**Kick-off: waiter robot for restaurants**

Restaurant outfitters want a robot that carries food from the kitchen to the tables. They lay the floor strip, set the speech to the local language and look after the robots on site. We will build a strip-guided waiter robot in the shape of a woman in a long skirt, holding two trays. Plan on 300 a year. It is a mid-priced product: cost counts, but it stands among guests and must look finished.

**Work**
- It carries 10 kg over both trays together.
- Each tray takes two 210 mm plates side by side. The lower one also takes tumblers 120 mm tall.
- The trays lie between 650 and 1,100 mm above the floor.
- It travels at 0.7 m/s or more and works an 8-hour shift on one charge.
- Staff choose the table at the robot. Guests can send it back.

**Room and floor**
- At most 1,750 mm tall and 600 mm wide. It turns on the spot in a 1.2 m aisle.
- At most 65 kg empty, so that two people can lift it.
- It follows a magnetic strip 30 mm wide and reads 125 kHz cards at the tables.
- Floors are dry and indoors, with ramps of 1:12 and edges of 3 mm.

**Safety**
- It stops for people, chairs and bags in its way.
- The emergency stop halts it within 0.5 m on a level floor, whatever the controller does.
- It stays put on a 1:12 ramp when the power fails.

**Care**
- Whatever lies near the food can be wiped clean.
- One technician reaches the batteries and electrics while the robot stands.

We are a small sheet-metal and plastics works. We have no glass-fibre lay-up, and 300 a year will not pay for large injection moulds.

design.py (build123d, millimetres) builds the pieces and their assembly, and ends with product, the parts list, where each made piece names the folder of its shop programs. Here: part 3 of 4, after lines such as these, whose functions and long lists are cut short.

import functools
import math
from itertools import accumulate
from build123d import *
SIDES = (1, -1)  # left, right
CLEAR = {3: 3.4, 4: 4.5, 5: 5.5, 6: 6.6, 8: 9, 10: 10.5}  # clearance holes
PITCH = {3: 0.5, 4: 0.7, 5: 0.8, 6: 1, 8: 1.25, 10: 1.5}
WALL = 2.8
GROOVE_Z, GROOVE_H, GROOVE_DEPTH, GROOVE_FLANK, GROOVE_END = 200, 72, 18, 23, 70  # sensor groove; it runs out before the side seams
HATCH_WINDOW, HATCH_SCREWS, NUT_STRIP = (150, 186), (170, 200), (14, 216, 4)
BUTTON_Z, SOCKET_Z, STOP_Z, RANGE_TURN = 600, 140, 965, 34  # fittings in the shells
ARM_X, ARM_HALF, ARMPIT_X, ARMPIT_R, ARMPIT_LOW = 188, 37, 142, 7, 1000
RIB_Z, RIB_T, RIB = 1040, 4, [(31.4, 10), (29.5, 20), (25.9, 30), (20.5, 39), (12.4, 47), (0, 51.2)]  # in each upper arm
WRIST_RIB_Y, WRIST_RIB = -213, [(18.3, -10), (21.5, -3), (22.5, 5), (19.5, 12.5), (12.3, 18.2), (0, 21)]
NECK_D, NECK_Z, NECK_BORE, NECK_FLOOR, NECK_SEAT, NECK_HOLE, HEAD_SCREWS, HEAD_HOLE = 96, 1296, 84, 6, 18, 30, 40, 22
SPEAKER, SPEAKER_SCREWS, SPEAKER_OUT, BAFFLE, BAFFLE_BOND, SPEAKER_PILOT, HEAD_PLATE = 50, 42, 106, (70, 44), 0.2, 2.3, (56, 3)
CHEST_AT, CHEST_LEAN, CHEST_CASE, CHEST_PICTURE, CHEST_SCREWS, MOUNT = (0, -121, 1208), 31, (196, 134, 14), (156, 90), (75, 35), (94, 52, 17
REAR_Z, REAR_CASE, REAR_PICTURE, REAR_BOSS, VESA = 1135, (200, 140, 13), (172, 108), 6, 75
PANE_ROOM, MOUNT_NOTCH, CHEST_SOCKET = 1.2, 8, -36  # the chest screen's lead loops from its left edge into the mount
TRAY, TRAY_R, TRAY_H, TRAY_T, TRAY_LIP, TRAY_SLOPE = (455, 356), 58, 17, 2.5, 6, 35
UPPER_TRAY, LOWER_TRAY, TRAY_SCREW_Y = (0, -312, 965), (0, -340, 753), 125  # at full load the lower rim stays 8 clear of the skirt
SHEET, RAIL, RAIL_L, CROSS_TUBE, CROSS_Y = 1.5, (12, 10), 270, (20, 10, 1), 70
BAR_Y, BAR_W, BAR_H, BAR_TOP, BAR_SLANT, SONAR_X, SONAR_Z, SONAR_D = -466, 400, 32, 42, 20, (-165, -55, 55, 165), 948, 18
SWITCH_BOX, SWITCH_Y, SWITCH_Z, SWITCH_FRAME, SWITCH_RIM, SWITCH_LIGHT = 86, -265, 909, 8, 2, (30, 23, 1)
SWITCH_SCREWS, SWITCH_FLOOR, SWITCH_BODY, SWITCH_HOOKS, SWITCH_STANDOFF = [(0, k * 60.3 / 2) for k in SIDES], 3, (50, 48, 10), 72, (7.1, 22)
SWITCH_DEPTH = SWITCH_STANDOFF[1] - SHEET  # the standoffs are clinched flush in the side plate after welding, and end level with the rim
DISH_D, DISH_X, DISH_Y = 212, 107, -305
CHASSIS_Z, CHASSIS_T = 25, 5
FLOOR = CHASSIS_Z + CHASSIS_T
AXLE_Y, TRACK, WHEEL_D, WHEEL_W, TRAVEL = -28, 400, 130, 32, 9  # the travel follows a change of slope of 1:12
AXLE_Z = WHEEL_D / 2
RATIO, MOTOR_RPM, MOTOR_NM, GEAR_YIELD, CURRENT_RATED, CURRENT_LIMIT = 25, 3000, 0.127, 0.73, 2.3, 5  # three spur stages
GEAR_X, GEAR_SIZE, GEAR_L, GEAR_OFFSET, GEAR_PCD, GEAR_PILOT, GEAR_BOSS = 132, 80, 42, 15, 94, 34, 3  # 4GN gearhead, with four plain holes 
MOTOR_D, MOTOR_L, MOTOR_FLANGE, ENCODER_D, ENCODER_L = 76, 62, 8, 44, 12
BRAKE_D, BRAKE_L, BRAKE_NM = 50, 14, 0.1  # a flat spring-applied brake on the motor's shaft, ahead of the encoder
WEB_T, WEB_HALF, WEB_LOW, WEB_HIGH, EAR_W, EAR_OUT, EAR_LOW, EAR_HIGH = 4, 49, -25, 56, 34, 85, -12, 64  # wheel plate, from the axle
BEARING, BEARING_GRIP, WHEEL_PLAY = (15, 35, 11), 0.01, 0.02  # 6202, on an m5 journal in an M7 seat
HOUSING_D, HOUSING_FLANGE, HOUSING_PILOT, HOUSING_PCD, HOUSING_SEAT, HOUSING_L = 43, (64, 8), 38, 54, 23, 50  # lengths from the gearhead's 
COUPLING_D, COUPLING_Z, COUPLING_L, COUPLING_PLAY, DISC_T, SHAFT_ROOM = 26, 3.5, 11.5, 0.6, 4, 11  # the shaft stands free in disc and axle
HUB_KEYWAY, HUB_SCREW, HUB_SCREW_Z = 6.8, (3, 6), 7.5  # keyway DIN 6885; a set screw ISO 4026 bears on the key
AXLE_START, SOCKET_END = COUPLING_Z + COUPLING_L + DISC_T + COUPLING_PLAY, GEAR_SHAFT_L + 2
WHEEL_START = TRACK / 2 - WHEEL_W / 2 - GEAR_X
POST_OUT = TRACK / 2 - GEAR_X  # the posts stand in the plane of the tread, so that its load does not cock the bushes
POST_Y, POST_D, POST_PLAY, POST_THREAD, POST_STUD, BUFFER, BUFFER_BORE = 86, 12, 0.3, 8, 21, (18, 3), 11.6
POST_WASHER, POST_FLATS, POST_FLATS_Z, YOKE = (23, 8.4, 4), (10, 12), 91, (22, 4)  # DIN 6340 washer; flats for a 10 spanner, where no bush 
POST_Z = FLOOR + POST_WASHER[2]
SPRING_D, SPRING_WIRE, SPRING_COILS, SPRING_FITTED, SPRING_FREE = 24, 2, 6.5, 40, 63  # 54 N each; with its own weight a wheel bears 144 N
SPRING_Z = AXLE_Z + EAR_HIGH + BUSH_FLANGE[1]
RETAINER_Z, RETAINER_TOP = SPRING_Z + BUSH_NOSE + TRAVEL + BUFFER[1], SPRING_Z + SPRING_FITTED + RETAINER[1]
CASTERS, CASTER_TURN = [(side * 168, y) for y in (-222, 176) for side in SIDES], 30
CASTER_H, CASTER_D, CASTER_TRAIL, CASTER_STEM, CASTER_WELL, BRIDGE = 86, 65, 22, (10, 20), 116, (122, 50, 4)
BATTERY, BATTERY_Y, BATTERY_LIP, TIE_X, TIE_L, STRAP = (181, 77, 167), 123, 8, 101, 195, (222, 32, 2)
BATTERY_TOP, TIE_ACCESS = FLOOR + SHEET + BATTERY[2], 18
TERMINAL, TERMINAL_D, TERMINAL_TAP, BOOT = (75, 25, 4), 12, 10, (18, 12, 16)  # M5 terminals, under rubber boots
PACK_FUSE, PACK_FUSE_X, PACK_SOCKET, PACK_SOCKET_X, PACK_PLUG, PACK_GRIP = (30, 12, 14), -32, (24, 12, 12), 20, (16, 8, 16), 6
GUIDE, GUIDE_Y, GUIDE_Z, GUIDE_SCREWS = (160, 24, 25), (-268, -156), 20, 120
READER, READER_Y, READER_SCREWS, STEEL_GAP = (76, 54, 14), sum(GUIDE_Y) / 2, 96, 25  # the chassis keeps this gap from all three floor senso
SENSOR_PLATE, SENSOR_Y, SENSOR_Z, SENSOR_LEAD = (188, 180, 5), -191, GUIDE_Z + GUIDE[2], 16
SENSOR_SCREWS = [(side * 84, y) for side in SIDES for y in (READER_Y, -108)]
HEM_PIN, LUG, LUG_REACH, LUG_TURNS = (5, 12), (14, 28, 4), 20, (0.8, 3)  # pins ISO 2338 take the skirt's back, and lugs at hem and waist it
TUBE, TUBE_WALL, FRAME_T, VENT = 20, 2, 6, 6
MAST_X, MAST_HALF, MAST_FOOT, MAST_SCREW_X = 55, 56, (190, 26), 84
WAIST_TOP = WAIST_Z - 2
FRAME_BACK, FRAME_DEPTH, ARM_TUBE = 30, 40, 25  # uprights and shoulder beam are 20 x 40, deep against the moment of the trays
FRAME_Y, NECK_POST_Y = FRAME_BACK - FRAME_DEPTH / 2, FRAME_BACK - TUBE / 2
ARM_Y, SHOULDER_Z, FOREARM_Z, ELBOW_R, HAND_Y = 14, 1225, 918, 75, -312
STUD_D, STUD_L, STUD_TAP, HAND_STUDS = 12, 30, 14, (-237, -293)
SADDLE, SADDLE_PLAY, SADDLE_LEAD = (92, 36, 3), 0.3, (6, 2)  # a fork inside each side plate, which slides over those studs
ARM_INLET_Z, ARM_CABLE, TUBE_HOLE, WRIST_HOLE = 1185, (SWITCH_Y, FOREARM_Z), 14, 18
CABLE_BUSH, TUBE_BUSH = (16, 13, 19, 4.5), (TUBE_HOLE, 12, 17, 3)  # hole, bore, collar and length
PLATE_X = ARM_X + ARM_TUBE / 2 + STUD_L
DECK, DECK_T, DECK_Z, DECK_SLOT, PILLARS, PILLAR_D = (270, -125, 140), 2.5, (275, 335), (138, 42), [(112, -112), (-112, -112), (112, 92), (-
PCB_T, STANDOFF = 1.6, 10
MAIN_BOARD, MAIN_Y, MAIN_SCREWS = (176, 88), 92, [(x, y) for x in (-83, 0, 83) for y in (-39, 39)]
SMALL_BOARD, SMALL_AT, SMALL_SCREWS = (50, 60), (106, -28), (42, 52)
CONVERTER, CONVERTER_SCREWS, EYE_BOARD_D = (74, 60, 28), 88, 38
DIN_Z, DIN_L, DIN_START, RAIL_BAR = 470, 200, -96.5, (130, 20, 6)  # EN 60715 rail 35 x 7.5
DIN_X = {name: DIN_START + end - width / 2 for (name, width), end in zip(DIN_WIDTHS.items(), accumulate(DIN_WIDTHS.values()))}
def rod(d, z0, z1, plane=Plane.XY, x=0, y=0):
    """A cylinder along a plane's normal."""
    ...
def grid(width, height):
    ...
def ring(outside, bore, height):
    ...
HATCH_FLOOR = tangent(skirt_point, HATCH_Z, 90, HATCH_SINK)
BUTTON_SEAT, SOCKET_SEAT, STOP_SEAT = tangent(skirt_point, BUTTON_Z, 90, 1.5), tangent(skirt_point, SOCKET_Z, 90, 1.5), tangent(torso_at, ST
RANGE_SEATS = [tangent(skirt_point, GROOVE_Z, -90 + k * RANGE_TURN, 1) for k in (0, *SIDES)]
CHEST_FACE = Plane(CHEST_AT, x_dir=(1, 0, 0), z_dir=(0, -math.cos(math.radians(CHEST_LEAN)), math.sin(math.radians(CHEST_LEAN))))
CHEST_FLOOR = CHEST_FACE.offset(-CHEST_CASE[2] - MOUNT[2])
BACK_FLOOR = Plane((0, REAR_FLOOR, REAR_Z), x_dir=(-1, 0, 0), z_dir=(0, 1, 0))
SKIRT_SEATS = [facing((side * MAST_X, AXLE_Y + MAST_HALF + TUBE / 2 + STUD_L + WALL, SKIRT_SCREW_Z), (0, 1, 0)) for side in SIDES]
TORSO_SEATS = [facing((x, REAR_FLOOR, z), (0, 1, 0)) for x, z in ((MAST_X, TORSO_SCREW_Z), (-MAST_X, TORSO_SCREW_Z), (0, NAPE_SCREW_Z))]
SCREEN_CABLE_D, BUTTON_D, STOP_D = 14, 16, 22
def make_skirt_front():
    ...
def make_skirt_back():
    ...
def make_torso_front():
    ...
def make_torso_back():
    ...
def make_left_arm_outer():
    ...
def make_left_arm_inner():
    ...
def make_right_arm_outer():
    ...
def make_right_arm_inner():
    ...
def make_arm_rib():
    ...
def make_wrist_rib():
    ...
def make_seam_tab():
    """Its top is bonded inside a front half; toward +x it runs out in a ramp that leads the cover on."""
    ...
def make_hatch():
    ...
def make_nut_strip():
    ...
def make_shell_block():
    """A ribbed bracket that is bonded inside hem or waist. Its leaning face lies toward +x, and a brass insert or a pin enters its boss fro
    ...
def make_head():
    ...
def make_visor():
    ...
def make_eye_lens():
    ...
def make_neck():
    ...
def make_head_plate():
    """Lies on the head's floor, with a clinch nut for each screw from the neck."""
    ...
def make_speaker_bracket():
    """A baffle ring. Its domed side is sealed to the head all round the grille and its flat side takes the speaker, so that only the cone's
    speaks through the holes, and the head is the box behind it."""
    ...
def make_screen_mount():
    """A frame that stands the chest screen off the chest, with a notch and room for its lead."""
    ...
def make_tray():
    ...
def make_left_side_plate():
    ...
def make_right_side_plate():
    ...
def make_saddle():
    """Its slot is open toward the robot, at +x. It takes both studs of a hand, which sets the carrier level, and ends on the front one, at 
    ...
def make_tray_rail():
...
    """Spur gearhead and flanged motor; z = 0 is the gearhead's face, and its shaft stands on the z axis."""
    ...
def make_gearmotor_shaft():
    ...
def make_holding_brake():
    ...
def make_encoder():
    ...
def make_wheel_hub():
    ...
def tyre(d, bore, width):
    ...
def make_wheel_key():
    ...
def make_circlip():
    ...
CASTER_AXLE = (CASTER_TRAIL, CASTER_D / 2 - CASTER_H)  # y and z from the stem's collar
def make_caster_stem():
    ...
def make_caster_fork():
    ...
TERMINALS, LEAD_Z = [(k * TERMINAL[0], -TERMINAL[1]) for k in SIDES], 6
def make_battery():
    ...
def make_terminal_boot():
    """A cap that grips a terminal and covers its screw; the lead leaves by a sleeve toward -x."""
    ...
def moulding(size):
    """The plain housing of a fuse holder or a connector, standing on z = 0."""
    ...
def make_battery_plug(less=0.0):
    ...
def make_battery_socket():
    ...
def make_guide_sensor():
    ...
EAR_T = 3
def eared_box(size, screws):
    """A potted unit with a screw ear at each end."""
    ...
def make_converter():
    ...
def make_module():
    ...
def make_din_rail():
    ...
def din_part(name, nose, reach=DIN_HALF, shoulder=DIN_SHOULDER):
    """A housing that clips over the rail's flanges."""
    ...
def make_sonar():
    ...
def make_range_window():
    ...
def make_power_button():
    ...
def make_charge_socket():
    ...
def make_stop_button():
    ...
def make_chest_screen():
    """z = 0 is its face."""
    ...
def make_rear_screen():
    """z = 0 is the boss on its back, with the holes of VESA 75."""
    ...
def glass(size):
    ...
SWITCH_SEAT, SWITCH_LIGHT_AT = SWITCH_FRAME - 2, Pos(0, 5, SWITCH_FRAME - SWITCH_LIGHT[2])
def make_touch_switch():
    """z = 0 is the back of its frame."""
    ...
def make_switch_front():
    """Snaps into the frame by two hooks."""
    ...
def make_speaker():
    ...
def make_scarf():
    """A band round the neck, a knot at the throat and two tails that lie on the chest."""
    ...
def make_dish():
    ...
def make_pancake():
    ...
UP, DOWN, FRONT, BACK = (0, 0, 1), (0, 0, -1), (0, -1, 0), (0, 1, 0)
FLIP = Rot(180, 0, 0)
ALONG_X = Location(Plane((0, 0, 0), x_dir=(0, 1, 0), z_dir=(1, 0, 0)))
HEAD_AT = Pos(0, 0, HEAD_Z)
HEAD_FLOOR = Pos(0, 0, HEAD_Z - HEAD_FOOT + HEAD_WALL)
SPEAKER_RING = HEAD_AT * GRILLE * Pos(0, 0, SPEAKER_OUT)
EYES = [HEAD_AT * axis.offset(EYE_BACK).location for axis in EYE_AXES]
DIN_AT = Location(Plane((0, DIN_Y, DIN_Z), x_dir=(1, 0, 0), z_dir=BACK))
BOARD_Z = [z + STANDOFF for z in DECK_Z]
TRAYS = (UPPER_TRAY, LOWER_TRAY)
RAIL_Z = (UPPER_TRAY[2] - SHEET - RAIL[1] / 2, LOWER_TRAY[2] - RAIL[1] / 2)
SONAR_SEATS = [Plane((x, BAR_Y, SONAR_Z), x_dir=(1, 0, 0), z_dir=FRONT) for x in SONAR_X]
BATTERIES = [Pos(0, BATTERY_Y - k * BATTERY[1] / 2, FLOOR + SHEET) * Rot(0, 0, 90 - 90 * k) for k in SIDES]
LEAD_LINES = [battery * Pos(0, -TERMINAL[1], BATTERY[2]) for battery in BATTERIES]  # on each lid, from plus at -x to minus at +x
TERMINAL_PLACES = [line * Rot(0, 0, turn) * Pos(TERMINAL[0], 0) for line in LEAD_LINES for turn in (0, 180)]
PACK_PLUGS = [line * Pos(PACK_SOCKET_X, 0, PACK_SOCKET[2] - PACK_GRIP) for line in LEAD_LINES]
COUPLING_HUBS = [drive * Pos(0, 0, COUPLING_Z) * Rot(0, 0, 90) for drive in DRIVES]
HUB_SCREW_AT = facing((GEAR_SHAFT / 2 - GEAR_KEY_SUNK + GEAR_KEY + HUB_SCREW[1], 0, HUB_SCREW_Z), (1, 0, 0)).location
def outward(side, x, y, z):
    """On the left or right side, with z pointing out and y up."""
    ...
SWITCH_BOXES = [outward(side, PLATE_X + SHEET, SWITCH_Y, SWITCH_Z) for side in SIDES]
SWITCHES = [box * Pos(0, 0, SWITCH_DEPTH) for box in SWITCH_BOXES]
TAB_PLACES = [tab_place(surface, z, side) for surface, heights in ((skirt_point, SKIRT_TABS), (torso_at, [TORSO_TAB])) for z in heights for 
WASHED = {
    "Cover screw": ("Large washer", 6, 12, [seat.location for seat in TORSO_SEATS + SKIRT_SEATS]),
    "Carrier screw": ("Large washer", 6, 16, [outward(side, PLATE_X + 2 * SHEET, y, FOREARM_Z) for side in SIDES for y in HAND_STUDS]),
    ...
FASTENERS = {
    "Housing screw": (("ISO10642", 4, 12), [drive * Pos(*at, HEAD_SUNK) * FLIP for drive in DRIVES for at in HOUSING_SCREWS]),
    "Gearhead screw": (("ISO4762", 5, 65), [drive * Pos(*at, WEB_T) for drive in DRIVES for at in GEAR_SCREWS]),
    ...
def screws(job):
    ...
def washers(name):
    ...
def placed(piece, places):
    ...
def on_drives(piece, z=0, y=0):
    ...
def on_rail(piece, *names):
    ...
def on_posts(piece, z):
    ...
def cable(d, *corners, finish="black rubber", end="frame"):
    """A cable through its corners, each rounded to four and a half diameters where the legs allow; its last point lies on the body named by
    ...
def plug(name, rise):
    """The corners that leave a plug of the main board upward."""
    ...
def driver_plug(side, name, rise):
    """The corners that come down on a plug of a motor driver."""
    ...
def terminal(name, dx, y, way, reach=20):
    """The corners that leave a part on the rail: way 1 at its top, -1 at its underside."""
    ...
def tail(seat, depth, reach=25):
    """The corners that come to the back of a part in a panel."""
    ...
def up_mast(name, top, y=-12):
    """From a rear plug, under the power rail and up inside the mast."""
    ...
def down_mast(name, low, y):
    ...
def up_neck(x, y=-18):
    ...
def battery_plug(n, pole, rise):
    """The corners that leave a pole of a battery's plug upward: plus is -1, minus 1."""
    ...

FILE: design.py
def harness():
    red, grey = "red rubber", "grey rubber"
    (wrist_y, wrist_z), inlet_z, elbow = ARM_CABLE, ARM_INLET_Z + 2, ELBOW_R * (2 - math.sqrt(2))
    motor_top, module_top, feed_z, between_decks = AXLE_Z + GEAR_OFFSET + MOTOR_D / 2, BOARD_Z[1] + PCB_T + 7, DECK_Z[0] + 16, DECK_Z[1] - 15
    boot, fuse, socket = TERMINAL[0] - TERMINAL_D / 2, PACK_FUSE[0] / 2, PACK_SOCKET[0] / 2
    inlet, motor_tail = SOCKET_SEAT.offset(-30).origin, GEAR_X - GEAR_L - MOTOR_L
    edge, under, beside = CHEST_CASE[0] / 2, MOUNT[2] - MOUNT_NOTCH / 2, MOUNT[2] + CHEST_CASE[2] / 2
    screen_loop = [(0, 0, -45), (0, 0, under), (edge + 16, 0, under), (edge + 16, CHEST_SOCKET, beside), (edge, CHEST_SOCKET, beside)]
    cables = [
        *(cable(4, *((line * Pos(x, 0, LEAD_Z)).position for x in ends), finish=finish) for line in LEAD_LINES for ends, finish in
          (((-boot, PACK_FUSE_X - fuse), red), ((PACK_FUSE_X + fuse, PACK_SOCKET_X - socket), red), ((PACK_SOCKET_X + socket, boot), "black rubber"))),
        cable(4, *battery_plug(0, 1, 245), *battery_plug(1, -1, 245)[::-1], finish=red),  # battery to battery
        cable(4, *battery_plug(0, -1, 250), (-26, 18, 250), (-26, 18, 400), (-36, 70, 404), *terminal("breaker", 0, 30, -1, 26)[::-1], finish=red),
        cable(4, *battery_plug(1, 1, 242), (-40, 152, 290), (-40, 148, 372), (-20, 128, 410), *terminal("terminals", -12, 38, -1)[::-1]),
        cable(3, *terminal("breaker", 0, 36, 1, 32), *terminal("terminals", -4, 36, 1, 32)[::-1], finish=red),
        cable(3, *terminal("terminals", -4, 24, 1, 26), *terminal("fuse", 0, 24, 1, 26)[::-1], finish=red),
        cable(3, *terminal("fuse", -4, 14, -1, 15), *terminal("terminals", -12, 14, -1, 15)[::-1], finish=red),
        cable(3, *terminal("fuse", -6, 24, -1, 15), *terminal("diode", 0, 36, -1, 15)[::-1], finish=red),
        cable(3, *terminal("diode", 0, 12, 1, 15), *terminal("terminals", 0, 12, 1, 15)[::-1], finish=red),
        cable(4, *terminal("terminals", 6, 14, 1), *terminal("first relay", -8, 36, 1)[::-1], finish=red),
        cable(5, *terminal("first relay", 0, 24, 1, 22), *terminal("second relay", 2, 24, 1, 22)[::-1], finish=red),  # supply, both motors and the brakes, in series
        cable(3, *terminal("terminals", 14, 6, 1, 42), *terminal("release", 0, 14, 1, 42)[::-1], finish=red),  # the brakes' supply
        cable(3, *terminal("release", 6, 32, 1, 32), *terminal("first relay", 6, 32, 1, 32)[::-1], finish=red),
        cable(3, *terminal("second relay", 0, 38, 1, 15), *terminal("release", -2, 38, 1, 15)[::-1], finish=red),
        cable(3, *terminal("terminals", -12, 30, 1, 42), *terminal("precharge", 0, 30, 1, 42)[::-1], finish=red),
        cable(3, *terminal("precharge", 0, 18, 1, 34), *terminal("second relay", -4, 8, 1, 34)[::-1], finish=red),
        cable(4, *terminal("terminals", 10, 36, 1, 30), (12, 45, 570), *tail(BUTTON_SEAT, 26)),
        cable(4, *terminal("terminals", 12, 38, -1, 26), (42, 134, 398), (42, 148, 360), (24, 148, feed_z), (24, MAIN_Y + CONVERTER[1] / 2, feed_z), finish=red),
        cable(4, *plug("supply", 372), (0, 28, 372), (0, 28, feed_z), (0, MAIN_Y - CONVERTER[1] / 2, feed_z), finish=red),
        cable(4, *terminal("terminals", 4, 38, -1, 18), (8, 130, 406), (8, 150, 360), (8, 150, 290), (8, 206, 212), inlet + Vector(40, 0, 40), inlet + Vector(40, 0, 0),
              inlet, SOCKET_SEAT.offset(-16).origin),
        cable(3, *plug("battery", 388), *terminal("terminals", -10, 30, -1, 42)[::-1], finish=grey),
        cable(3, *plug("charger", 390), *terminal("terminals", -2, 30, -1, 40)[::-1], finish=grey),
        *(cable(4, *plug("relay", 384), *terminal(relay, dx, 38, -1, 46)[::-1]) for relay, dx in (("first relay", -4), ("second relay", 8))),
        cable(4, *up_mast("stop", STOP_Z - 2), *tail(STOP_SEAT, 34, 20)),
        cable(3, *terminal("terminals", 8, 28, -1, 36), (*PILLARS[2], 394), (*PILLARS[2], DECK_Z[1] + DECK_T + 3), finish="green rubber"),  # ground to the frame
        cable(5, *up_mast("rear screen", REAR_Z), BACK_FLOOR.origin, finish=grey),
        cable(4, *up_mast("chest screen", 1110), *(CHEST_FLOOR.from_local_coords(at) for at in screen_loop)),
        cable(4, (-SMALL_AT[0] + 8, SMALL_AT[1] + 16, module_top), (-SMALL_AT[0] + 8, SMALL_AT[1] + 16, 385), (-20, -26, 385), (-20, -26, 1220), *up_neck(0, -22),
              (0, -4, 1430), *tail(Plane(SPEAKER_RING), 20)),
        cable(4, *down_mast("skirt sonar", GROOVE_Z, -60), *tail(RANGE_SEATS[0], 18, 50), finish=grey),
        cable(4, *down_mast("reader", 160, -60), (0, READER_Y, 140), (0, READER_Y, SENSOR_Z), finish=grey),
        *(cable(4, *down_mast(name, z, -68), (0, y, z), (0, y, SENSOR_Z), finish=grey) for name, y, z in zip(("front guide", "rear guide"), GUIDE_Y, (172, 135))),
    ]
    for side, name, module, seat, eye, sonars in zip(SIDES, ("left", "right"), ("radio", "voice"), RANGE_SEATS[1:], EYES, (SONAR_SEATS[:1:-1], SONAR_SEATS[:2])):
        x, carrier, pole, lane = side * ARM_X, f"{name} wheel plate", 4 + 3 * side, -56 - 3 * side
        brake_x, encoder_x = side * (motor_tail - BRAKE_L / 2), side * (motor_tail - BRAKE_L - ENCODER_L / 2)
        switch_x, gap_x = side * (PLATE_X + SHEET + SWITCH_DEPTH - SWITCH_BODY[2]), side * (PLATE_X - 11)
        cables += [
            cable(4, *terminal("second relay", side * 3 - 8, 22, -1, 20), (32 + side * 3, 42, 410), (side * 30, 4, 410), (side * 30, 4, between_decks), *driver_plug(side, "supply", between_decks), finish=red),
            cable(4, *plug(f"{name} driver", 376), (side * 150, 30, 376), (side * 150, 30, between_decks), *driver_plug(side, "signal", between_decks), finish=grey),
            cable(4, *driver_plug(side, "motor", between_decks)[::-1], (side * 42, -40, between_decks), (side * 42, -40, 404), (16 + side * 8, 10, 404),
                  *terminal("first relay", side * 8, 16, -1, 26)[::-1], finish=red),
            cable(4, *terminal("second relay", side * 3 - 8, 32, -1, 30), (20 + side * 3, 4, 400), (side * 36, -50, 400), (side * 36, -50, 215), (side * 60, 5, 170),
                  (side * 50, AXLE_Y, 140), (side * 50, AXLE_Y, motor_top), finish=red, end=carrier),
            cable(3, *terminal("release", pole, 16, -1, 15), (DIN_X["release"] + pole, lane, 415), (side * 24, lane, 415), (side * 24, lane, 180),
                  (brake_x, AXLE_Y, 136), (brake_x, AXLE_Y, AXLE_Z + GEAR_OFFSET + BRAKE_D / 2), finish=red, end=carrier),
            cable(4, *plug(f"{name} encoder", 376), (side * 20, 8, 376), (side * 20, 8, 200), (encoder_x, 8, 160), (encoder_x, AXLE_Y, 130),
                  (encoder_x, AXLE_Y, AXLE_Z + GEAR_OFFSET + ENCODER_D / 2), finish=grey, end=carrier),
            cable(4, *plug(module, 372), (side * (SMALL_AT[0] + 6), SMALL_AT[1] + 16, 372), (side * (SMALL_AT[0] + 6), SMALL_AT[1] + 16, module_top), finish=grey),
            cable(4, *down_mast("skirt sonar", GROOVE_Z, -60 + 5 * side), (0, -150, GROOVE_Z), *tail(seat, 18, 40), finish=grey),
            cable(4, *up_mast("eyes", 1220, -18 + side * 2), *up_neck(side * 6), (side * 14, -22, 1440), *tail(Plane(eye), PCB_T + 6, 30)),
            cable(4, *up_mast(f"{name} arm", inlet_z, -18), (side * 84, -18, inlet_z), (side * 130, ARM_Y, inlet_z), (x, ARM_Y, inlet_z), (x, ARM_Y, wrist_z + elbow),
                  (x, ARM_Y - elbow, wrist_z), (x, wrist_y - 2, wrist_z), (switch_x, wrist_y - 2, wrist_z - 3), finish=grey),
            cable(4, (switch_x, wrist_y + 1, wrist_z + 2), (gap_x, wrist_y + 1, wrist_z + 2), (gap_x, wrist_y, SONAR_Z), (gap_x, -385, SONAR_Z), *tail(sonars[0], 18),
                  finish=grey),
            cable(4, *tail(sonars[0], 18)[::-1], *tail(sonars[1], 18), finish=grey),
        ]
    return cables


# ================================================================ helpers for the product's lists
def named(piece, *numbers):
    return [f"{piece}-{n}" for n in numbers]


def first(piece, count, start=1):
    return named(piece, *range(start, start + count))


def way_of(place, sign=1):
    return [round(sign * v, 4) for v in Plane(place).z_dir]


def put(copies, way=UP, travel=40):
    return {"put": [copies] if isinstance(copies, str) else copies, "from": list(way), "travel": travel}


def drive_in(job, start=1, count=None):
    """Steps that drive the screws of a job, those with one direction together, each after its washer."""
    (_, _, length), places = FASTENERS[job]
    ways, steps = {}, []
    for n in range(start, start + (count or len(places))):
        ways.setdefault(tuple(way_of(places[n - 1])), []).append(n)
    for way, numbers in ways.items():
        if job in WASHED:
            washer = WASHED[job][0]
            before = sum(len(seats) for other, _, _, seats in list(WASHED.values())[: list(WASHED).index(job)] if other == washer)
            steps.append(put(named(washer, *(before + n for n in numbers)), way, 12))
        steps.append(put(named(job, *numbers), way, length + 2))
    return steps


def group(name, start, *steps):
    return {"group": name, "steps": [{"put": [start] if isinstance(start, str) else start}, *steps]}


def made(material, finish, **more):
    return {"material": material, "finish": finish, **more}


def bought(name, finish, material, grams, **more):
    return {"bought": name, "finish": finish, "material": material, "grams": grams, **more}


def thread(male, d, start, end, pitch=None):
    return {"male": male, "d": d, "pitch": pitch or PITCH[d], "from": list(start), "to": list(end)}


def tapped(d, places, z0, z1):
    return [thread(False, d, (*at, z0), (*at, z1)) for at in places]


def panel_thread(male, d, length=0):
    return [thread(male, d, (0, 0, 0), (0, 0, -length if male else 4), 1)]


def panel_steps(part, nut, seat):
    return [put(part, way_of(seat.location), 45), put(nut, way_of(seat.location, -1), 36 if "Stop" in part else 28)]


def gearmotor(n):
    """The coupling's hub slides onto the key, against a feeler gauge on the boss; its screw is set with thread-locking compound."""
    return group(f"gearmotor {n}", [f"{part}-{n}" for part in ("Gearmotor", "Gearmotor shaft", "Holding brake", "Encoder")],
                 put(f"Coupling hub-{n}", way_of(DRIVES[n - 1]), 35), put(f"Hub screw-{n}", UP, 10))


def drive_unit(n):
    """Bearings onto the axle, axle into the housing, then wheel plate, the coupling's greased disc, the gearmotor with its hub, bushes and wheel."""
    out, inward = way_of(DRIVES[n - 1]), way_of(DRIVES[n - 1], -1)
    return group(f"drive unit {n}", f"Axle-{n}",
                 *(put([f"Bearing inner ring-{k}", f"Bearing outer ring-{k}"], out, 70) for k in (2 * n - 1, 2 * n)),
                 put(f"Bearing housing-{n}", inward, 50), put(f"Circlip-{n}", out, 45), put(f"Wheel plate-{n}", inward, 50),
                 *drive_in("Housing screw", 4 * n - 3, 4), put(f"Coupling disc-{n}", inward, 25), put(f"@gearmotor {n}", inward, 40),
                 *drive_in("Gearhead screw", 4 * n - 3, 4), put(first("Gearhead nut", 4, 4 * n - 3), inward, 15),
                 put(first("Guide bush", 2, 2 * n - 1), DOWN, 15), put(first("Guide bush", 2, 2 * n + 3), UP, 15), put(f"Wheel spacer-{n}", out, 45),
                 put(f"Wheel key-{n}", UP, 10), put([f"Wheel hub-{n}", f"Wheel tread-{n}"], out, 40), put(f"Wheel washer-{n}", out, 10),
                 *drive_in("Wheel screw", n, 1))


if __name__ == "__main__":
    assembly = Compound(children=[
        Pos(0, 0, CHASSIS_Z) * make_chassis(),  # Chassis-1
        *placed(make_caster_bridge(), CASTER_PLACES),  # Caster bridge
        *placed(make_skirt_lug(), LUG_PLACES),  # Skirt lug
        *placed(make_hem_pin(), [Pos(*at, CHASSIS_Z) for at in HEM_PINS]),  # Hem pin
        *placed(make_caster_stem(), CASTER_PLACES),  # Caster stem
        *placed(make_caster_fork(), [Pos(*at, CASTER_H) for at in CASTERS]),  # Caster fork
        *placed(tyre(CASTER_D, 8.1, 22), [Pos(*at, CASTER_H) * Pos(-11, *CASTER_AXLE) * ALONG_X for at in CASTERS]),  # Caster wheel
        *placed(make_locknut(CASTER_STEM[0]), [place * Pos(0, 0, BRIDGE[2]) for place in CASTER_PLACES]),  # Caster nut
        Pos(0, 0, FLOOR) * make_nose_bar(),  # Nose bar-1
        *screws("Nose screw"),  # Nose screw
        *on_posts(ring(*POST_WASHER), FLOOR),  # Post washer
        *on_posts(make_guide_post(), POST_Z),  # Guide post
        *placed(make_post_yoke(), [Pos(k * TRACK / 2, AXLE_Y, RETAINER_TOP) for k in SIDES]),  # Post yoke
        *placed(make_locknut(POST_THREAD), [Pos(*at, CHASSIS_Z) * FLIP for at in POSTS] + [Pos(*at, RETAINER_TOP + YOKE[1]) for at in POSTS]),  # Post nut
        *placed(make_buffer(), [Pos(*at, z) for z in (POST_Z, RETAINER_Z - BUFFER[1]) for at in POSTS]),  # Buffer
        *placed(make_guide_bush(), [Pos(*at) * ear for ear in (Pos(0, 0, AXLE_Z + EAR_LOW) * FLIP, Pos(0, 0, AXLE_Z + EAR_HIGH)) for at in POSTS]),  # Guide bush
        *on_posts(make_spring(), SPRING_Z),  # Spring
        *on_posts(make_spring_retainer(), RETAINER_Z),  # Spring retainer
        *on_drives(make_wheel_plate()),  # Wheel plate
        *on_drives(make_bearing_housing()),  # Bearing housing
        *screws("Housing screw"),  # Housing screw
        *placed(ring(21.4, BEARING[0], BEARING[2]), [drive * Pos(0, 0, HOUSING_SEAT + k * BEARING[2]) for drive in DRIVES for k in (0, 1)]),  # Bearing inner ring
        *placed(ring(BEARING[1], 21.6, BEARING[2]), [drive * Pos(0, 0, HOUSING_SEAT + k * BEARING[2]) for drive in DRIVES for k in (0, 1)]),  # Bearing outer ring
        *on_drives(make_circlip(), SEAT_END),  # Circlip
        *on_drives(make_axle()),  # Axle
        *on_drives(make_gearmotor()),  # Gearmotor
        *on_drives(make_gearmotor_shaft()),  # Gearmotor shaft
        *on_drives(make_holding_brake(), -GEAR_L - MOTOR_L, GEAR_OFFSET),  # Holding brake
        *on_drives(make_encoder(), -GEAR_L - MOTOR_L - BRAKE_L, GEAR_OFFSET),  # Encoder
        *placed(make_coupling_hub(), COUPLING_HUBS),  # Coupling hub
        *placed(make_set_screw(*HUB_SCREW), [hub * HUB_SCREW_AT for hub in COUPLING_HUBS]),  # Hub screw
        *on_drives(make_coupling_disc(), AXLE_START - COUPLING_PLAY / 2 - DISC_T),  # Coupling disc
        *screws("Gearhead screw"),  # Gearhead screw
        *placed(make_locknut(5), [drive * Pos(*at, -GEAR_L - MOTOR_FLANGE) * FLIP for drive in DRIVES for at in GEAR_SCREWS]),  # Gearhead nut
        *on_drives(make_wheel_spacer(), SEAT_END),  # Wheel spacer
        *on_drives(make_wheel_key(), KEY_Z, BEARING[0] / 2 - 3),  # Wheel key
        *on_drives(make_wheel_hub(), WHEEL_START),  # Wheel hub
        *on_drives(tyre(WHEEL_D, WHEEL_D - 24, WHEEL_W), WHEEL_START),  # Wheel tread
        *on_drives(ring(24, CLEAR[6], 2), WHEEL_START + WHEEL_W),  # Wheel washer
        *screws("Wheel screw"),  # Wheel screw
        Pos(0, SENSOR_Y, SENSOR_Z) * make_sensor_plate(),  # Sensor plate-1
        *placed(ring(10, CLEAR[4], SENSOR_Z - FLOOR), [Pos(*at, FLOOR) for at in SENSOR_SCREWS]),  # Sensor plate spacer
        *screws("Sensor plate screw"),  # Sensor plate screw
        *placed(make_guide_sensor(), [Pos(0, y, SENSOR_Z) for y in GUIDE_Y]),  # Guide sensor
        *screws("Guide screw"),  # Guide screw
        Pos(0, READER_Y, SENSOR_Z) * FLIP * eared_box(READER, READER_SCREWS),  # Card reader-1
        *screws("Reader screw"),  # Reader screw
        *placed(make_locknut(4), [Pos(*at, SENSOR_Z - EAR_T) * FLIP for at in READER_HOLES]),  # Reader nut
        Pos(0, BATTERY_Y, FLOOR) * make_battery_tray(),  # Battery tray-1
        *placed(make_battery(), BATTERIES),  # Battery
        *screws("Terminal screw"),  # Terminal screw
        *placed(make_terminal_boot(), TERMINAL_PLACES),  # Terminal boot
        *placed(moulding(PACK_FUSE), [line * Pos(PACK_FUSE_X, 0) for line in LEAD_LINES]),  # Battery fuse
        *placed(make_battery_socket(), [line * Pos(PACK_SOCKET_X, 0) for line in LEAD_LINES]),  # Battery socket
        *placed(make_battery_plug(), PACK_PLUGS),  # Battery plug
        Pos(0, BATTERY_Y, BATTERY_TOP) * make_battery_strap(),  # Battery strap-1
        *placed(rod(6, -TIE_L, 0), [Pos(*at, CHASSIS_Z - 10 + TIE_L) for at in TIES]),  # Tie rod
        *placed(make_locknut(6), [Pos(k * TIE_X, BATTERY_Y) * at for at in (Pos(0, 0, CHASSIS_Z) * FLIP, Pos(0, 0, BATTERY_TOP + STRAP[2])) for k in SIDES]),  # Tie nut
        *placed(make_mast_foot(), [Pos(0, y, FLOOR) for y in MAST_Y]),  # Mast foot
        *placed(make_mast_post(), [Pos(k * MAST_X, y, FLOOR + FRAME_T) for y in MAST_Y for k in SIDES]),  # Mast post
        DIN_AT * Pos(0, 0, -RAIL_BAR[2]) * make_rail_bar(),  # Rail bar-1
        Pos(0, 0, WAIST_TOP - FRAME_T) * make_waist_plate(),  # Waist plate-1
        *screws("Base screw"),  # Base screw
        *placed(make_lower_pillar(), [Pos(*at, FLOOR) for at in PILLARS]),  # Lower pillar
        *placed(rod(6, -25, 0), [Pos(*at, DECK_Z[0] + 13.5) for at in PILLARS]),  # Pillar stud
        *placed(make_upper_pillar(), [Pos(*at, DECK_Z[0] + DECK_T) for at in PILLARS]),  # Upper pillar
        *placed(make_deck(), [Pos(0, 0, z) for z in DECK_Z]),  # Deck
        *screws("Deck screw"),  # Deck screw
        *placed(ring(4.2, 3, STANDOFF), [Pos(*at, z) for z, holes in zip(DECK_Z, (SMALL_HOLES, SMALL_HOLES + MAIN_HOLES)) for at in holes]),  # Standoff
        *placed(make_driver_board(), [Pos(k * SMALL_AT[0], SMALL_AT[1], BOARD_Z[0]) for k in SIDES]),  # Driver board
        Pos(0, MAIN_Y, BOARD_Z[1]) * make_main_board(),  # Main board-1
        Pos(SMALL_AT[0], SMALL_AT[1], BOARD_Z[1]) * make_module(),  # Radio module-1
        Pos(-SMALL_AT[0], SMALL_AT[1], BOARD_Z[1]) * make_module(),  # Voice module-1
        *screws("Board screw"),  # Board screw
        Pos(0, MAIN_Y, DECK_Z[0] + DECK_T) * make_converter(),  # Converter-1
        *screws("Converter screw"),  # Converter screw
        DIN_AT * make_din_rail(),  # Power rail-1
        *screws("Rail screw"),  # Rail screw
        *on_rail(din_part("fuse", 60), "fuse"),  # Fuse holder
        *on_rail(din_part("breaker", 60), "breaker"),  # Breaker
        *on_rail(din_part("first relay", 66), "first relay", "second relay"),  # Drive relay
        *on_rail(din_part("terminals", 48), "terminals"),  # Terminal block
        *on_rail(din_part("diode", 48), "diode"),  # Charge diode
        *on_rail(din_part("precharge", 56), "precharge"),  # Precharge resistor
        *on_rail(din_part("release", 60), "release"),  # Brake release switch
        *on_rail(din_part("left stop", 36, 25, 20), "left stop", "right stop"),  # End clamp
        make_skirt_front(),  # Skirt front-1
        make_skirt_back(),  # Skirt back-1
        *placed(make_seam_tab(), TAB_PLACES),  # Seam tab
        *placed(make_shell_block(), SEAM_PLACES + WAIST_PLACES + HEM_PLACES),  # Shell block
        *placed(make_insert(), [boss * FLIP for boss in bosses(SEAM_PLACES + WAIST_PLACES)]),  # Insert
        *screws("Skirt screw"),  # Skirt screw
        RANGE_SEATS[0].location * make_range_window(),  # Range finder-1
        *placed(make_sonar(), [seat.location for seat in RANGE_SEATS[1:] + SONAR_SEATS]),  # Sonar
        *placed(make_panel_nut(SONAR_D), [seat.offset(-t - 4).location for seats, t in ((RANGE_SEATS, WALL), (SONAR_SEATS, SHEET)) for seat in seats]),  # Sensor nut
        BUTTON_SEAT.location * make_power_button(),  # Power button-1
        SOCKET_SEAT.location * make_charge_socket(),  # Charging socket-1
        *placed(make_panel_nut(BUTTON_D), [seat.offset(-WALL - 4).location for seat in (BUTTON_SEAT, SOCKET_SEAT)]),  # Panel nut
        *placed(make_nut_strip(), [HATCH_FLOOR.location * Pos(k * HATCH_SCREWS[0] / 2, 0, -WALL - NUT_STRIP[2]) for k in SIDES]),  # Nut strip
        HATCH_FLOOR.location * make_hatch(),  # Hatch-1
        *screws("Hatch screw"),  # Hatch screw
        Pos(0, 0, WAIST_TOP) * make_shoulder_foot(),  # Shoulder foot-1
        *placed(make_upright(), [Pos(k * MAST_X, FRAME_Y, WAIST_TOP + FRAME_T) for k in SIDES]),  # Upright
        Pos(-BEAM_L / 2, FRAME_Y, SHOULDER_Z) * ALONG_X * make_shoulder_beam(),  # Shoulder beam-1
        *placed(make_arm_tube(), [Pos(k * ARM_X, ARM_Y, SHOULDER_Z - TUBE / 2) for k in SIDES]),  # Arm tube
        *placed(bush(*TUBE_BUSH), [place for k in SIDES for place in (outward(-k, ARM_TUBE / 2 - ARM_X, ARM_Y, ARM_INLET_Z), outward(k, ARM_X + ARM_TUBE / 2, *ARM_CABLE))]),  # Tube bush
        *placed(make_stud(), [outward(k, ARM_X + ARM_TUBE / 2, y, FOREARM_Z) for k in SIDES for y in HAND_STUDS]
                + [seat.offset(-WALL - STUD_L).location for seat in TORSO_SEATS + SKIRT_SEATS]),  # Stud
        Pos(0, NECK_POST_Y, SHOULDER_Z + TUBE / 2) * make_neck_post(),  # Neck post-1
        Pos(0, 0, NECK_FLANGE_Z) * make_neck_flange(),  # Neck flange-1
        *screws("Waist screw"),  # Waist screw
        *placed(make_arm_rib(), [Pos(k * ARM_X, 0, RIB_Z) for k in SIDES]),  # Arm rib
        *placed(make_wrist_rib(), [Pos(k * ARM_X, WRIST_RIB_Y, FOREARM_Z) * Rot(90, 0, 0) for k in SIDES]),  # Wrist rib
        Pos(ARM_X, 0, 0) * make_left_arm_outer(),  # Left arm outer-1
        Pos(ARM_X, 0, 0) * make_left_arm_inner(),  # Left arm inner-1
        Pos(-ARM_X, 0, 0) * make_right_arm_outer(),  # Right arm outer-1
        Pos(-ARM_X, 0, 0) * make_right_arm_inner(),  # Right arm inner-1
        make_torso_back(),  # Torso back-1
        *washers("Large washer"),  # Large washer
        *screws("Cover screw"),  # Cover screw
        BACK_FLOOR.location * make_rear_screen(),  # Rear screen-1
        BACK_FLOOR.offset(REAR_BOSS + REAR_CASE[2]).location * glass(REAR_PICTURE),  # Rear screen glass-1
        *washers("Washer"),  # Washer
        *screws("Rear screen screw"),  # Rear screen screw
        STOP_SEAT.location * make_stop_button(),  # Stop button-1
        STOP_SEAT.offset(-WALL - 4).location * make_panel_nut(STOP_D),  # Stop nut-1
        make_torso_front(),  # Torso front-1
        *screws("Torso screw"),  # Torso screw
        CHEST_FLOOR.location * make_screen_mount(),  # Screen mount-1

        CHEST_FACE.location * make_chest_screen(),  # Chest screen-1
        CHEST_FACE.location * Pos(0, 2) * glass(CHEST_PICTURE),  # Chest screen glass-1
        *screws("Chest screen screw"),  # Chest screen screw
        outward(-1, -PLATE_X - SHEET, 0, 0) * make_left_side_plate(),  # Left side plate-1
        outward(1, -PLATE_X - SHEET, 0, 0) * make_right_side_plate(),  # Right side plate-1
        *placed(make_tray_rail(), [Pos(k * ARM_X, tray[1] + RAIL_L / 2, z) * Rot(90, 0, 0) for tray, z in zip(TRAYS, RAIL_Z) for k in SIDES]),  # Tray rail
        *placed(make_cross_rail(), [Pos(tray) * Pos(-CROSS_L / 2, k * CROSS_Y, -CROSS_TUBE[1] / 2) * ALONG_X for tray in TRAYS for k in SIDES]),  # Cross rail
        Pos(UPPER_TRAY) * Pos(0, -TRAY_SCREW_Y, -SHEET) * make_sensor_bar(),  # Sensor bar-1
        SWITCH_BOXES[0] * make_left_switch_box(),  # Left switch box-1
        SWITCH_BOXES[1] * make_right_switch_box(),  # Right switch box-1
        *placed(bush(*CABLE_BUSH), [outward(k, PLATE_X + 2 * SHEET, *ARM_CABLE) for k in SIDES]),  # Cable bush
        *screws("Carrier screw"),  # Carrier screw
        *placed(make_saddle(), [Pos(k * (PLATE_X - SADDLE[2] / 2) - SADDLE[2] / 2, HAND_STUDS[1], FOREARM_Z) * ALONG_X for k in SIDES]),  # Saddle
        *placed(ring(SWITCH_STANDOFF[0], 4, SWITCH_STANDOFF[1]), [box * Pos(*at, -SHEET) for box in SWITCH_BOXES for at in SWITCH_SCREWS]),  # Switch standoff
        *placed(make_touch_switch(), SWITCHES),  # Touch switch
        *placed(make_switch_front(), SWITCHES),  # Switch front
        *placed(ring(*SWITCH_LIGHT), [switch * SWITCH_LIGHT_AT for switch in SWITCHES]),  # Switch light
        *screws("Switch screw"),  # Switch screw
        *placed(make_tray(), [Pos(tray) for tray in TRAYS]),  # Tray
        *screws("Tray screw"),  # Tray screw
        *washers("Sealing washer"),  # Sealing washer
        *screws("Shelf screw"),  # Shelf screw
        Pos(0, 0, NECK_Z) * make_neck(),  # Neck-1
        *screws("Neck screw"),  # Neck screw
        HEAD_AT * make_head(),  # Head-1
        HEAD_FLOOR * make_head_plate(),  # Head plate-1
        SPEAKER_RING * make_speaker_bracket(),  # Speaker bracket-1
        *placed(make_clinch_nut(), [HEAD_FLOOR * Pos(*at, HEAD_PLATE[1]) for at in grid(HEAD_SCREWS, HEAD_SCREWS)]
                + [Pos(*at, DECK_Z[0]) * FLIP for at in CONVERTER_HOLES]),  # Clinch nut
        SPEAKER_RING * FLIP * make_speaker(),  # Speaker-1
        *screws("Speaker screw"),  # Speaker screw
        *screws("Head screw"),  # Head screw
        HEAD_AT * make_visor(),  # Visor-1
        *placed(make_eye_lens(), EYES),  # Eye lens
        *placed(make_eye_board(), [eye * Pos(0, 0, -PCB_T) for eye in EYES]),  # Eye board
        *screws("Eye screw"),  # Eye screw
        make_scarf(),  # Scarf-1
        *placed(make_dish(), [Pos(k * DISH_X, DISH_Y, UPPER_TRAY[2] + TRAY_T) for k in SIDES]),  # Dish
        *placed(make_pancake(), [Pos(k * DISH_X, DISH_Y, UPPER_TRAY[2] + TRAY_T + 3) * Rot(0, 0, 15 * k) for k in SIDES]),  # Pancake
    ])

    WHITE, RED, STEEL, COATED = "white paint", "#c8202f paint", "stainless steel", "dark grey paint"
    rated = MOTOR_NM * RATIO * GEAR_YIELD
    GEARMOTOR = (f"DC geared motor 24 V 40 W, {MOTOR_RPM} rpm geared {RATIO}:1, 4GN gearhead, {rated:.2f} N m at the output, with Hall encoder "
                 f"and spring-applied brake, {BRAKE_NM * RATIO:g} N m at the output, coil 24 V 2 W with varistor")
    CASTER, WHEEL = f"swivel caster {CASTER_D} mm, soft tread, stem M10 x 20, 50 kg", f"drive wheel {WHEEL_D} x {WHEEL_W}, polyurethane on aluminium, bore 15 keyed"
    CHEST, REAR = "cased colour display 7 inch 12 V 5 W", "cased touch display 8 inch 12 V 6 W, VESA 75"
    TOUCH = "lit touch switch 86 x 86 with snap-on front, RS-485 on two looped sockets, 12 V 0.5 W"
    pieces = {
        "Chassis": made("mild steel S235", COATED), "Caster bridge": made("mild steel S235", COATED), "Battery tray": made("mild steel S235", COATED),
        "Battery strap": made("mild steel S235", "zinc steel"), "Skirt lug": made("mild steel S235", COATED),
        "Nose bar": made("aluminium 6061-T6", "aluminium"), "Post yoke": made("mild steel S235", "zinc steel"),
        "Guide post": made("hardened shaft steel", "steel"), "Guide bush": made("acetal (POM)", "white plastic"), "Spring": made("spring steel", "steel"),
        "Spring retainer": made("aluminium 6061-T6", "aluminium"), "Buffer": made("rubber NR", "black rubber"),
        "Wheel plate": made("mild steel S235", "zinc steel"), "Bearing housing": made("aluminium 6061-T6", "aluminium"),
        "Axle": made("steel C45", "steel"), "Wheel spacer": made("aluminium 6061-T6", "aluminium"),
        "Coupling hub": made("steel C45", "steel"), "Coupling disc": made("phosphor bronze", "bronze"),
        **{name: made("mild steel S235", COATED) for name in ("Mast foot", "Mast post", "Rail bar", "Waist plate", "Shoulder foot", "Upright",
                                                              "Shoulder beam", "Arm tube", "Stud", "Neck post", "Neck flange")},
        "Lower pillar": made("aluminium 6061-T6", "aluminium"), "Upper pillar": made("aluminium 6061-T6", "aluminium"),
        "Deck": made("aluminium 5052-H32", "aluminium"), "Nut strip": made("mild steel S235", "zinc steel"), "Head plate": made("mild steel S235", "zinc steel"),
        **{name: made("FR4", "green plastic") for name in ("Main board", "Driver board", "Eye board")},
        "Skirt front": made("ABS", RED),
        **{name: made("ABS", WHITE) for name in ("Skirt back", "Torso front", "Torso back", "Left arm outer", "Left arm inner", "Right arm outer", "Right arm inner")},
        **{name: made("ABS", "white plastic") for name in ("Shell block", "Seam tab", "Arm rib", "Wrist rib", "Sensor plate")},
        "Screen mount": made("ABS", "black plastic"), "Speaker bracket": made("ABS", "black plastic"), "Hatch": made("acrylic", "#16161a plastic"),
        "Head": made("PA6", WHITE), "Neck": made("ABS", RED), "Visor": made("acrylic", "#0c0a0c plastic"), "Eye lens": made("acrylic", "#f01828 plastic"),
        "Tray": made("HIPS", "white plastic"),
        **{name: made("stainless steel 304", STEEL) for name in ("Left side plate", "Right side plate", "Tray rail", "Cross rail", "Sensor bar",
                                                                 "Left switch box", "Right switch box", "Saddle")},
    }
    for name, piece in pieces.items():
        piece["folder"] = name.lower().replace(" ", "_")
    pieces |= {
        **{job: {"bought": f"{kind} {'' if kind == 'TAPPING' else 'M'}{d}x{length}"} for job, ((kind, d, length), _) in FASTENERS.items()},
        "Caster nut": {"bought": "ISO7040 M10"}, "Post nut": {"bought": "ISO7040 M8"}, "Tie nut": {"bought": "ISO7040 M6"}, "Tie rod": {"bought": f"ROD M6x{TIE_L}"},
        "Pillar stud": {"bought": "ROD M6x25"}, "Standoff": {"bought": f"STANDOFF M3x{STANDOFF}"}, "Insert": {"bought": "INSERT M5x8"},
        "Clinch nut": {"bought": "CLINCH M4"}, "Washer": {"bought": "ISO7089 M4"}, "Large washer": bought("large washer ISO 7093 M6", "zinc steel", "steel", 3),
        "Gearhead nut": {"bought": "ISO7040 M5"}, "Reader nut": {"bought": "ISO10511 M4"}, "Hem pin": {"bought": f"ISO2338 {HEM_PIN[0]}x{HEM_PIN[1]}"},
        "Sealing washer": {"bought": "NYLON M4"}, "Switch standoff": {"bought": f"STANDOFF M4x{SWITCH_STANDOFF[1]}", "finish": STEEL, "material": "stainless steel"},
        "Post washer": bought("hardened washer DIN 6340 8.4 x 23 x 4", "blackened steel", "steel", 11),
        "Cable bush": bought(f"nylon cable bush, grommet for a {CABLE_BUSH[0]} mm hole", "black plastic", "PA6", 0.5),
        "Tube bush": bought(f"nylon cable bush, grommet for a {TUBE_HOLE} mm hole", "black plastic", "PA6", 0.3),
        "Bearing inner ring": {"bought": "BEARING 6202"}, "Bearing outer ring": {"bought": "BEARING 6202"},
        "Circlip": bought("circlip DIN 472 35 x 1.5", "blackened steel", "spring steel", 4, flexible=True),
        "Wheel key": bought("parallel key DIN 6885 A 5 x 5 x 20", "steel", "steel", 4), "Wheel washer": bought("shaft end washer 6.6 x 24 x 2", "zinc steel", "steel", 7),
        "Sensor plate spacer": bought(f"nylon spacer 4.5 x 10 x {SENSOR_Z - FLOOR}", "white plastic", "PA6", 1),
        "Gearmotor": bought(GEARMOTOR, "black paint", "steel", 1750),
        "Gearmotor shaft": bought(GEARMOTOR, "steel", "steel", 30), "Encoder": bought(GEARMOTOR, "grey plastic", "PA6", 25),
        "Holding brake": bought(GEARMOTOR, "zinc steel", "steel", 170), "Hub screw": {"bought": f"ISO4026 M{HUB_SCREW[0]}x{HUB_SCREW[1]}"},
        "Wheel hub": bought(WHEEL, "aluminium", "aluminium", 305), "Wheel tread": bought(WHEEL, "black rubber", "polyurethane", 162),
        "Caster stem": bought(CASTER, "zinc steel", "steel", 60, threads=[thread(True, CASTER_STEM[0], (0, 0, CASTER_STEM[1]), (0, 0, 1))]),
        "Caster fork": bought(CASTER, "zinc steel", "steel", 95), "Caster wheel": bought(CASTER, "grey rubber", "polyurethane", 80),
        "Battery": bought("sealed lead-acid battery 12 V 22 Ah, 181 x 77 x 167", "black plastic", "ABS", 6300,
                          threads=tapped(5, TERMINALS, BATTERY[2] + TERMINAL[2], BATTERY[2] + TERMINAL[2] - TERMINAL_TAP)),
        "Terminal boot": bought("insulating boot for an M5 ring lug", "black rubber", "rubber", 2),
        "Battery fuse": bought("in-line blade fuse holder with 15 A fuse", "black plastic", "PA6", 10),
        "Battery socket": bought("keyed two-pole power socket, 30 A", "#e0b020 plastic", "PA6", 5),
        "Battery plug": bought("keyed two-pole power plug, 30 A", "#e0b020 plastic", "PA6", 4),
        "Guide sensor": bought("magnetic guide sensor, 16 points, RS-485, 12 V 0.6 W", "#cfc8b8 plastic", "ABS", 160,
                               threads=tapped(4, [(k * GUIDE_SCREWS / 2, 0) for k in SIDES], 0, -9)),
        "Card reader": bought("RFID reader 125 kHz, RS-485, 12 V 0.8 W", "black plastic", "ABS", 70),
        "Converter": bought("DC-DC converter 24 V to 12 V 5 A, current-limited, cuts off under 21 V", "aluminium", "aluminium", 230),
        "Radio module": bought("radio receiver module 433 MHz 5 V 0.1 W", "blue plastic", "FR4", 16),
        "Voice module": bought("voice player module with amplifier 12 V 3 W", "blue plastic", "FR4", 18),
        "Power rail": bought(f"top-hat rail EN 60715 35 x 7.5 x {DIN_L}", "zinc steel", "steel", 70),
        "End clamp": bought("screw-on end clamp for a 35 mm top-hat rail", "grey plastic", "PA6", 14),
        "Fuse holder": bought("rail fuse holder with 5 A fuse", "white plastic", "PA6", 60), "Breaker": bought("DC circuit breaker, main switch, 10 A", "white plastic", "PA6", 110),
        "Drive relay": bought("rail relay with forcibly guided contacts, four make and two break, 10 A at 24 V, coil 12 V 1 W", "#d9822b plastic", "PC", 90),
        "Brake release switch": bought("rail switch, latching, two changeover contacts, 24 V 6 A", "white plastic", "PA6", 70),
        "Precharge resistor": bought("rail resistor 100 ohm 10 W", "aluminium", "aluminium", 45),
        "Charge diode": bought("rail blocking diode, Schottky, 60 V 10 A", "grey plastic", "PA6", 30),
        "Terminal block": bought("rail terminal block, twelve ways in two tiers, 20 A", "grey plastic", "PA6", 70),
        "Range finder": bought("infrared range finder, RS-485, 12 V 0.5 W", "black plastic", "ABS", 30, threads=panel_thread(True, SONAR_D, 18)),
        "Sonar": bought("ultrasonic range sensor M18, RS-485, 12 V 0.2 W", "black plastic", "ABS", 12, threads=panel_thread(True, SONAR_D, 18)),
        "Sensor nut": bought("panel nut M18 x 1", "black plastic", "PA6", 1, threads=panel_thread(False, SONAR_D)),
        "Power button": bought("lit latching push switch 16 mm, 24 V 5 A", "chrome", "stainless steel", 18, threads=panel_thread(True, BUTTON_D, 14)),
        "Charging socket": bought("charging socket GX16, three pins, with cap, 29 V 5 A", "chrome", "zinc", 20, threads=panel_thread(True, BUTTON_D, 14)),
        "Panel nut": bought("panel nut M16 x 1", "chrome", "brass", 4, threads=panel_thread(False, BUTTON_D)),
        "Stop button": bought("emergency stop switch 22 mm, latching, two break contacts, 24 V 3 A", "red plastic", "PA6", 40, threads=panel_thread(True, STOP_D, 16)),
        "Stop nut": bought("panel nut M22 x 1", "black plastic", "PA6", 2, threads=panel_thread(False, STOP_D)),
        "Chest screen": bought(CHEST, "white plastic", "ABS", 330, threads=tapped(4, grid(*CHEST_SCREWS), -CHEST_CASE[2], 11 - CHEST_CASE[2])),
        "Chest screen glass": bought(CHEST, "#4038c0 plastic", "glass", 42),
        "Rear screen": bought(REAR, "black plastic", "ABS", 420, threads=tapped(4, grid(VESA, VESA), 0, 10)), "Rear screen glass": bought(REAR, "#203868 plastic", "glass", 55),
        "Touch switch": bought(TOUCH, "aluminium", "PC", 60), "Switch front": bought(TOUCH, "black plastic", "PC", 16),
        "Switch light": bought(TOUCH, "#4050ff plastic", "PC", 0.4), "Speaker": bought("loudspeaker 50 mm, 8 ohm 3 W", "black paint", "steel", 55),
        "Scarf": bought("neck scarf, a band of polyurethane-coated cloth that wipes clean", "#4a6fc8 fabric", "fabric", 30),
        "Dish": bought("dinner plate", "white plastic", "porcelain", 270, prop=True), "Pancake": bought("pancake", "#d9a441 plastic", "food", 170, prop=True),
    }

    for job in ("Tray screw", "Shelf screw", "Guide screw", "Nose screw"):  # A2, which may be wiped with the trays, and is not magnetic
        pieces[job] |= {"finish": STEEL, "material": "stainless steel"}

    bodies, joints, stops, springs, drives = {"frame": []}, [], [], [], []
    for n, side, name in zip((1, 2), SIDES, ("left", "right")):
        plate, wheel, pair = f"{name} wheel plate", f"{name} wheel", (2 * n - 1, 2 * n)
        bodies[plate] = [*(f"{piece}-{n}" for piece in ("Wheel plate", "Bearing housing", "Circlip", "Gearmotor", "Holding brake", "Encoder")),
                         *named("Guide bush", *pair, *(k + 4 for k in pair)), *named("Bearing outer ring", *pair),
                         *(copy for piece in ("Housing screw", "Gearhead screw", "Gearhead nut") for copy in first(piece, 4, 4 * n - 3))]
        bodies[wheel] = [*(f"{piece}-{n}" for piece in ("Axle", "Gearmotor shaft", "Wheel spacer", "Wheel key", "Wheel hub", "Wheel tread", "Wheel washer", "Wheel screw")),
                         *(f"{piece}-{n}" for piece in ("Coupling hub", "Hub screw", "Coupling disc")), *named("Bearing inner ring", *pair)]
        joints += [{"name": f"{name} suspension", "type": "slide", "on": "frame", "moves": plate, "at": [side * (GEAR_X + POST_OUT), AXLE_Y + POST_Y, AXLE_Z],
                    "axis": UP, "range": [-TRAVEL, TRAVEL]},
                   {"name": wheel, "type": "hinge", "on": plate, "moves": wheel, "at": [side * TRACK / 2, AXLE_Y, AXLE_Z], "axis": [1, 0, 0]}]
        stops += [{"joint": f"{name} suspension", "at": at, "between": [f"Guide bush-{pair[0] + more}", f"Buffer-{pair[0] + more}"]} for at, more in ((-TRAVEL, 0), (TRAVEL, 4))]
        springs += [{"copy": f"Spring-{k}", "from": [plate, [*POSTS[k - 1], SPRING_Z]], "to": ["frame", [*POSTS[k - 1], SPRING_Z + SPRING_FITTED]]} for k in pair]
        drives.append({"joint": wheel, "by": [f"Gearmotor-{n}", f"Gearmotor shaft-{n}"], "rated": round(rated, 2),
                       "peak": round(rated * CURRENT_LIMIT / CURRENT_RATED, 2), "speed": MOTOR_RPM / RATIO * 6, "brake": True})
    for n, (x, y) in enumerate(CASTERS, 1):
        bodies |= {f"caster fork {n}": [f"Caster fork-{n}"], f"caster wheel {n}": [f"Caster wheel-{n}"]}
        joints += [{"name": f"swivel {n}", "type": "hinge", "on": "frame", "moves": f"caster fork {n}", "at": [x, y, CASTER_H - 10], "axis": UP},
                   {"name": f"caster {n}", "type": "hinge", "on": f"caster fork {n}", "moves": f"caster wheel {n}", "at": [x, y + CASTER_TRAIL, CASTER_D / 2], "axis": [1, 0, 0]}]

    def joined(how, ones, others):
        return [[a, b, how] for a, b in zip(ones, others * len(ones) if len(others) == 1 else others)]

    DIN_COPIES = ["Precharge resistor-1", "Breaker-1", "Fuse holder-1", "Charge diode-1", "Terminal block-1", *first("Drive relay", 2), "Brake release switch-1"]
    MAST_POSTS = first("Mast post", 4)
    joins = [
        # MIG welds of chassis, mast and shoulder frame
        *joined("weld", first("Caster bridge", 4) + first("Skirt lug", 2) + first("Hem pin", 3) + ["Battery tray-1"], ["Chassis-1"]),
        *joined("weld", MAST_POSTS, named("Mast foot", 1, 1, 2, 2)), *joined("weld", MAST_POSTS + first("Skirt lug", 2, 3), ["Waist plate-1"]),
        *joined("weld", first("Upright", 2), ["Shoulder foot-1"]), *joined("weld", first("Upright", 2) + first("Arm tube", 2) + ["Neck post-1"], ["Shoulder beam-1"]),
        *joined("weld", first("Stud", 9), named("Arm tube", 1, 1, 2, 2) + first("Upright", 2) + ["Neck post-1"] + MAST_POSTS[2:]),
        *joined("weld", MAST_POSTS[2:], ["Rail bar-1"]), ["Neck flange-1", "Neck post-1", "weld"],
        # TIG welds of the tray carrier
        *joined("weld", first("Cross rail", 4) * 2, named("Tray rail", 1, 1, 3, 3, 2, 2, 4, 4)),
        *joined("weld", first("Tray rail", 2), ["Left side plate-1", "Right side plate-1"]), *joined("weld", first("Tray rail", 2), ["Sensor bar-1"]),
        # Spot welds on each side plate, in a jig with a pin through each screw hole; food-safe sealant closes their seams and the boxes' open corners after polishing
        *joined("weld", [*first("Saddle", 2), "Left switch box-1", "Right switch box-1"], ["Left side plate-1", "Right side plate-1"] * 2),
        # Seats and pressed parts
        *joined("press", first("Bearing inner ring", 4), named("Axle", 1, 1, 2, 2)), *joined("press", first("Bearing outer ring", 4), named("Bearing housing", 1, 1, 2, 2)),
        *joined("snap", first("Circlip", 2), first("Bearing housing", 2)), *joined("press", first("Guide bush", 8), named("Wheel plate", 1, 1, 2, 2) * 2),
        *joined("press", first("Standoff", 22), ["Deck-1"] * 8 + ["Deck-2"] * 14), *joined("press", first("Clinch nut", 6), ["Head plate-1"] * 4 + ["Deck-1"] * 2),
        *joined("press", first("Buffer", 8), first("Guide post", 4) * 2), *joined("snap", DIN_COPIES, ["Power rail-1"]),
        *joined("clamp", first("End clamp", 2), ["Power rail-1"]),
        *joined("press", first("Switch standoff", 4), ["Left side plate-1"] * 2 + ["Right side plate-1"] * 2),
        *joined("snap", first("Switch front", 2), first("Touch switch", 2)),
        # Each battery's fuse and socket are stuck on its lid with foam tape
        *joined("press", first("Terminal boot", 4), named("Battery", 1, 1, 2, 2)), *joined("press", first("Battery plug", 2), first("Battery socket", 2)),
        *joined("glue", first("Battery fuse", 2) + first("Battery socket", 2), first("Battery", 2) * 2),
        # The inserts are heat-set, and the cable bushes hold by small barbs
        *joined("press", first("Insert", 7), first("Shell block", 7)), *joined("press", first("Cable bush", 2), ["Left side plate-1", "Right side plate-1"]),
        *joined("press", first("Tube bush", 4), named("Arm tube", 1, 1, 2, 2)),
        # Blocks and ribs go on the frame first, so that it is the jig; the shells are bonded on them with methacrylate paste, which takes up
        #   their scatter. The arms' seams are filled flush and touched up
        *joined("glue", first("Shell block", 10), ["Skirt front-1"] * 4 + ["Torso front-1"] * 3 + ["Skirt back-1"] * 3),
        *joined("glue", first("Seam tab", 8), ["Skirt front-1"] * 6 + ["Torso front-1"] * 2), *joined("glue", first("Nut strip", 2), ["Skirt back-1"]),
        *(join for n, side in enumerate(("Left", "Right"), 1) for join in (
            *joined("glue", [f"{side} arm inner-1", "Torso front-1"], [f"{side} arm outer-1"]),
            *joined("glue", [f"{side} arm outer-1", f"{side} arm inner-1", f"Arm tube-{n}"] * 2, [f"Arm rib-{n}"] * 3 + [f"Wrist rib-{n}"] * 3))),
        *joined("glue", first("Eye lens", 2), ["Visor-1"]),
        ["Speaker bracket-1", "Head-1", "glue"],  # a closed bead of polyurethane sealant, on primer
        ["Visor-1", "Head-1", "glue"],  # on transfer tape, and peeled off to reach eye boards and speaker
        ["Scarf-1", "Neck-1", "tie"], *joined("rests", first("Dish", 2), ["Tray-1"]), *joined("rests", first("Pancake", 2), first("Dish", 2)),
    ]

    LEFT, RIGHT = (1, 0, 0), (-1, 0, 0)
    order = [
        {"put": ["Chassis-1"]}, put(first("Caster bridge", 4)), put("Battery tray-1"), put(first("Skirt lug", 2)), put(first("Hem pin", 3)),
        *(put([f"Caster stem-{n}", f"Caster fork-{n}", f"Caster wheel-{n}"], DOWN, 70) for n in range(1, 5)), put(first("Caster nut", 4), UP, 20),
        put("Nose bar-1"), *drive_in("Nose screw"),
        # Each post stands on a hardened washer, on a seat that is masked from the coat
        put(first("Post washer", 4)), put(first("Guide post", 4)), put(first("Post nut", 4), DOWN, 20), put(first("Buffer", 4), UP, 160),
        gearmotor(1), drive_unit(1), put("@drive unit 1", UP, 200), gearmotor(2), drive_unit(2), put("@drive unit 2", UP, 200),
        put(first("Buffer", 4, 5), UP, 70), put(first("Spring", 4), UP, 75), put(first("Spring retainer", 4), UP, 60),
        put(first("Post yoke", 2)), put(first("Post nut", 4, 5), UP, 20),  # these nuts take 8 N m
        group("floor sensors", "Sensor plate-1", put(first("Guide sensor", 2) + ["Card reader-1"], DOWN), *drive_in("Guide screw"), *drive_in("Reader screw"),
              put(first("Reader nut", 2), DOWN, 12)),
        put(first("Sensor plate spacer", 4)), put("@floor sensors"), *drive_in("Sensor plate screw"),
        group("mast", "Waist plate-1", put(MAST_POSTS + first("Skirt lug", 2, 3), DOWN), put(first("Mast foot", 2), DOWN), put(["Rail bar-1", *first("Stud", 2, 8)], BACK)),
        put("@mast", UP, 170), put(first("Lower pillar", 4)), *drive_in("Base screw"),
        put(first("Tie rod", 2), UP, 200), put(first("Tie nut", 2), DOWN, 15),  # screwed into the chassis' threads, and locked there by the nuts below
        group("middle deck", "Deck-1", put(first("Standoff", 8) + first("Clinch nut", 2, 5), DOWN, 12), put(first("Driver board", 2)), *drive_in("Board screw", 1, 8),
              put("Converter-1"), *drive_in("Converter screw")),
        put("@middle deck", BACK, 280), put(first("Pillar stud", 4)), put(first("Upper pillar", 4)),
        group("upper deck", "Deck-2", put(first("Standoff", 14, 9), DOWN, 12), put(["Main board-1", "Radio module-1", "Voice module-1"]), *drive_in("Board screw", 9, 14)),
        put("@upper deck", BACK, 280), *drive_in("Deck screw"),
        put("Power rail-1", BACK), *drive_in("Rail screw"), *(put(copy, BACK) for copy in DIN_COPIES), put("End clamp-1", LEFT, 25), put("End clamp-2", RIGHT, 15),
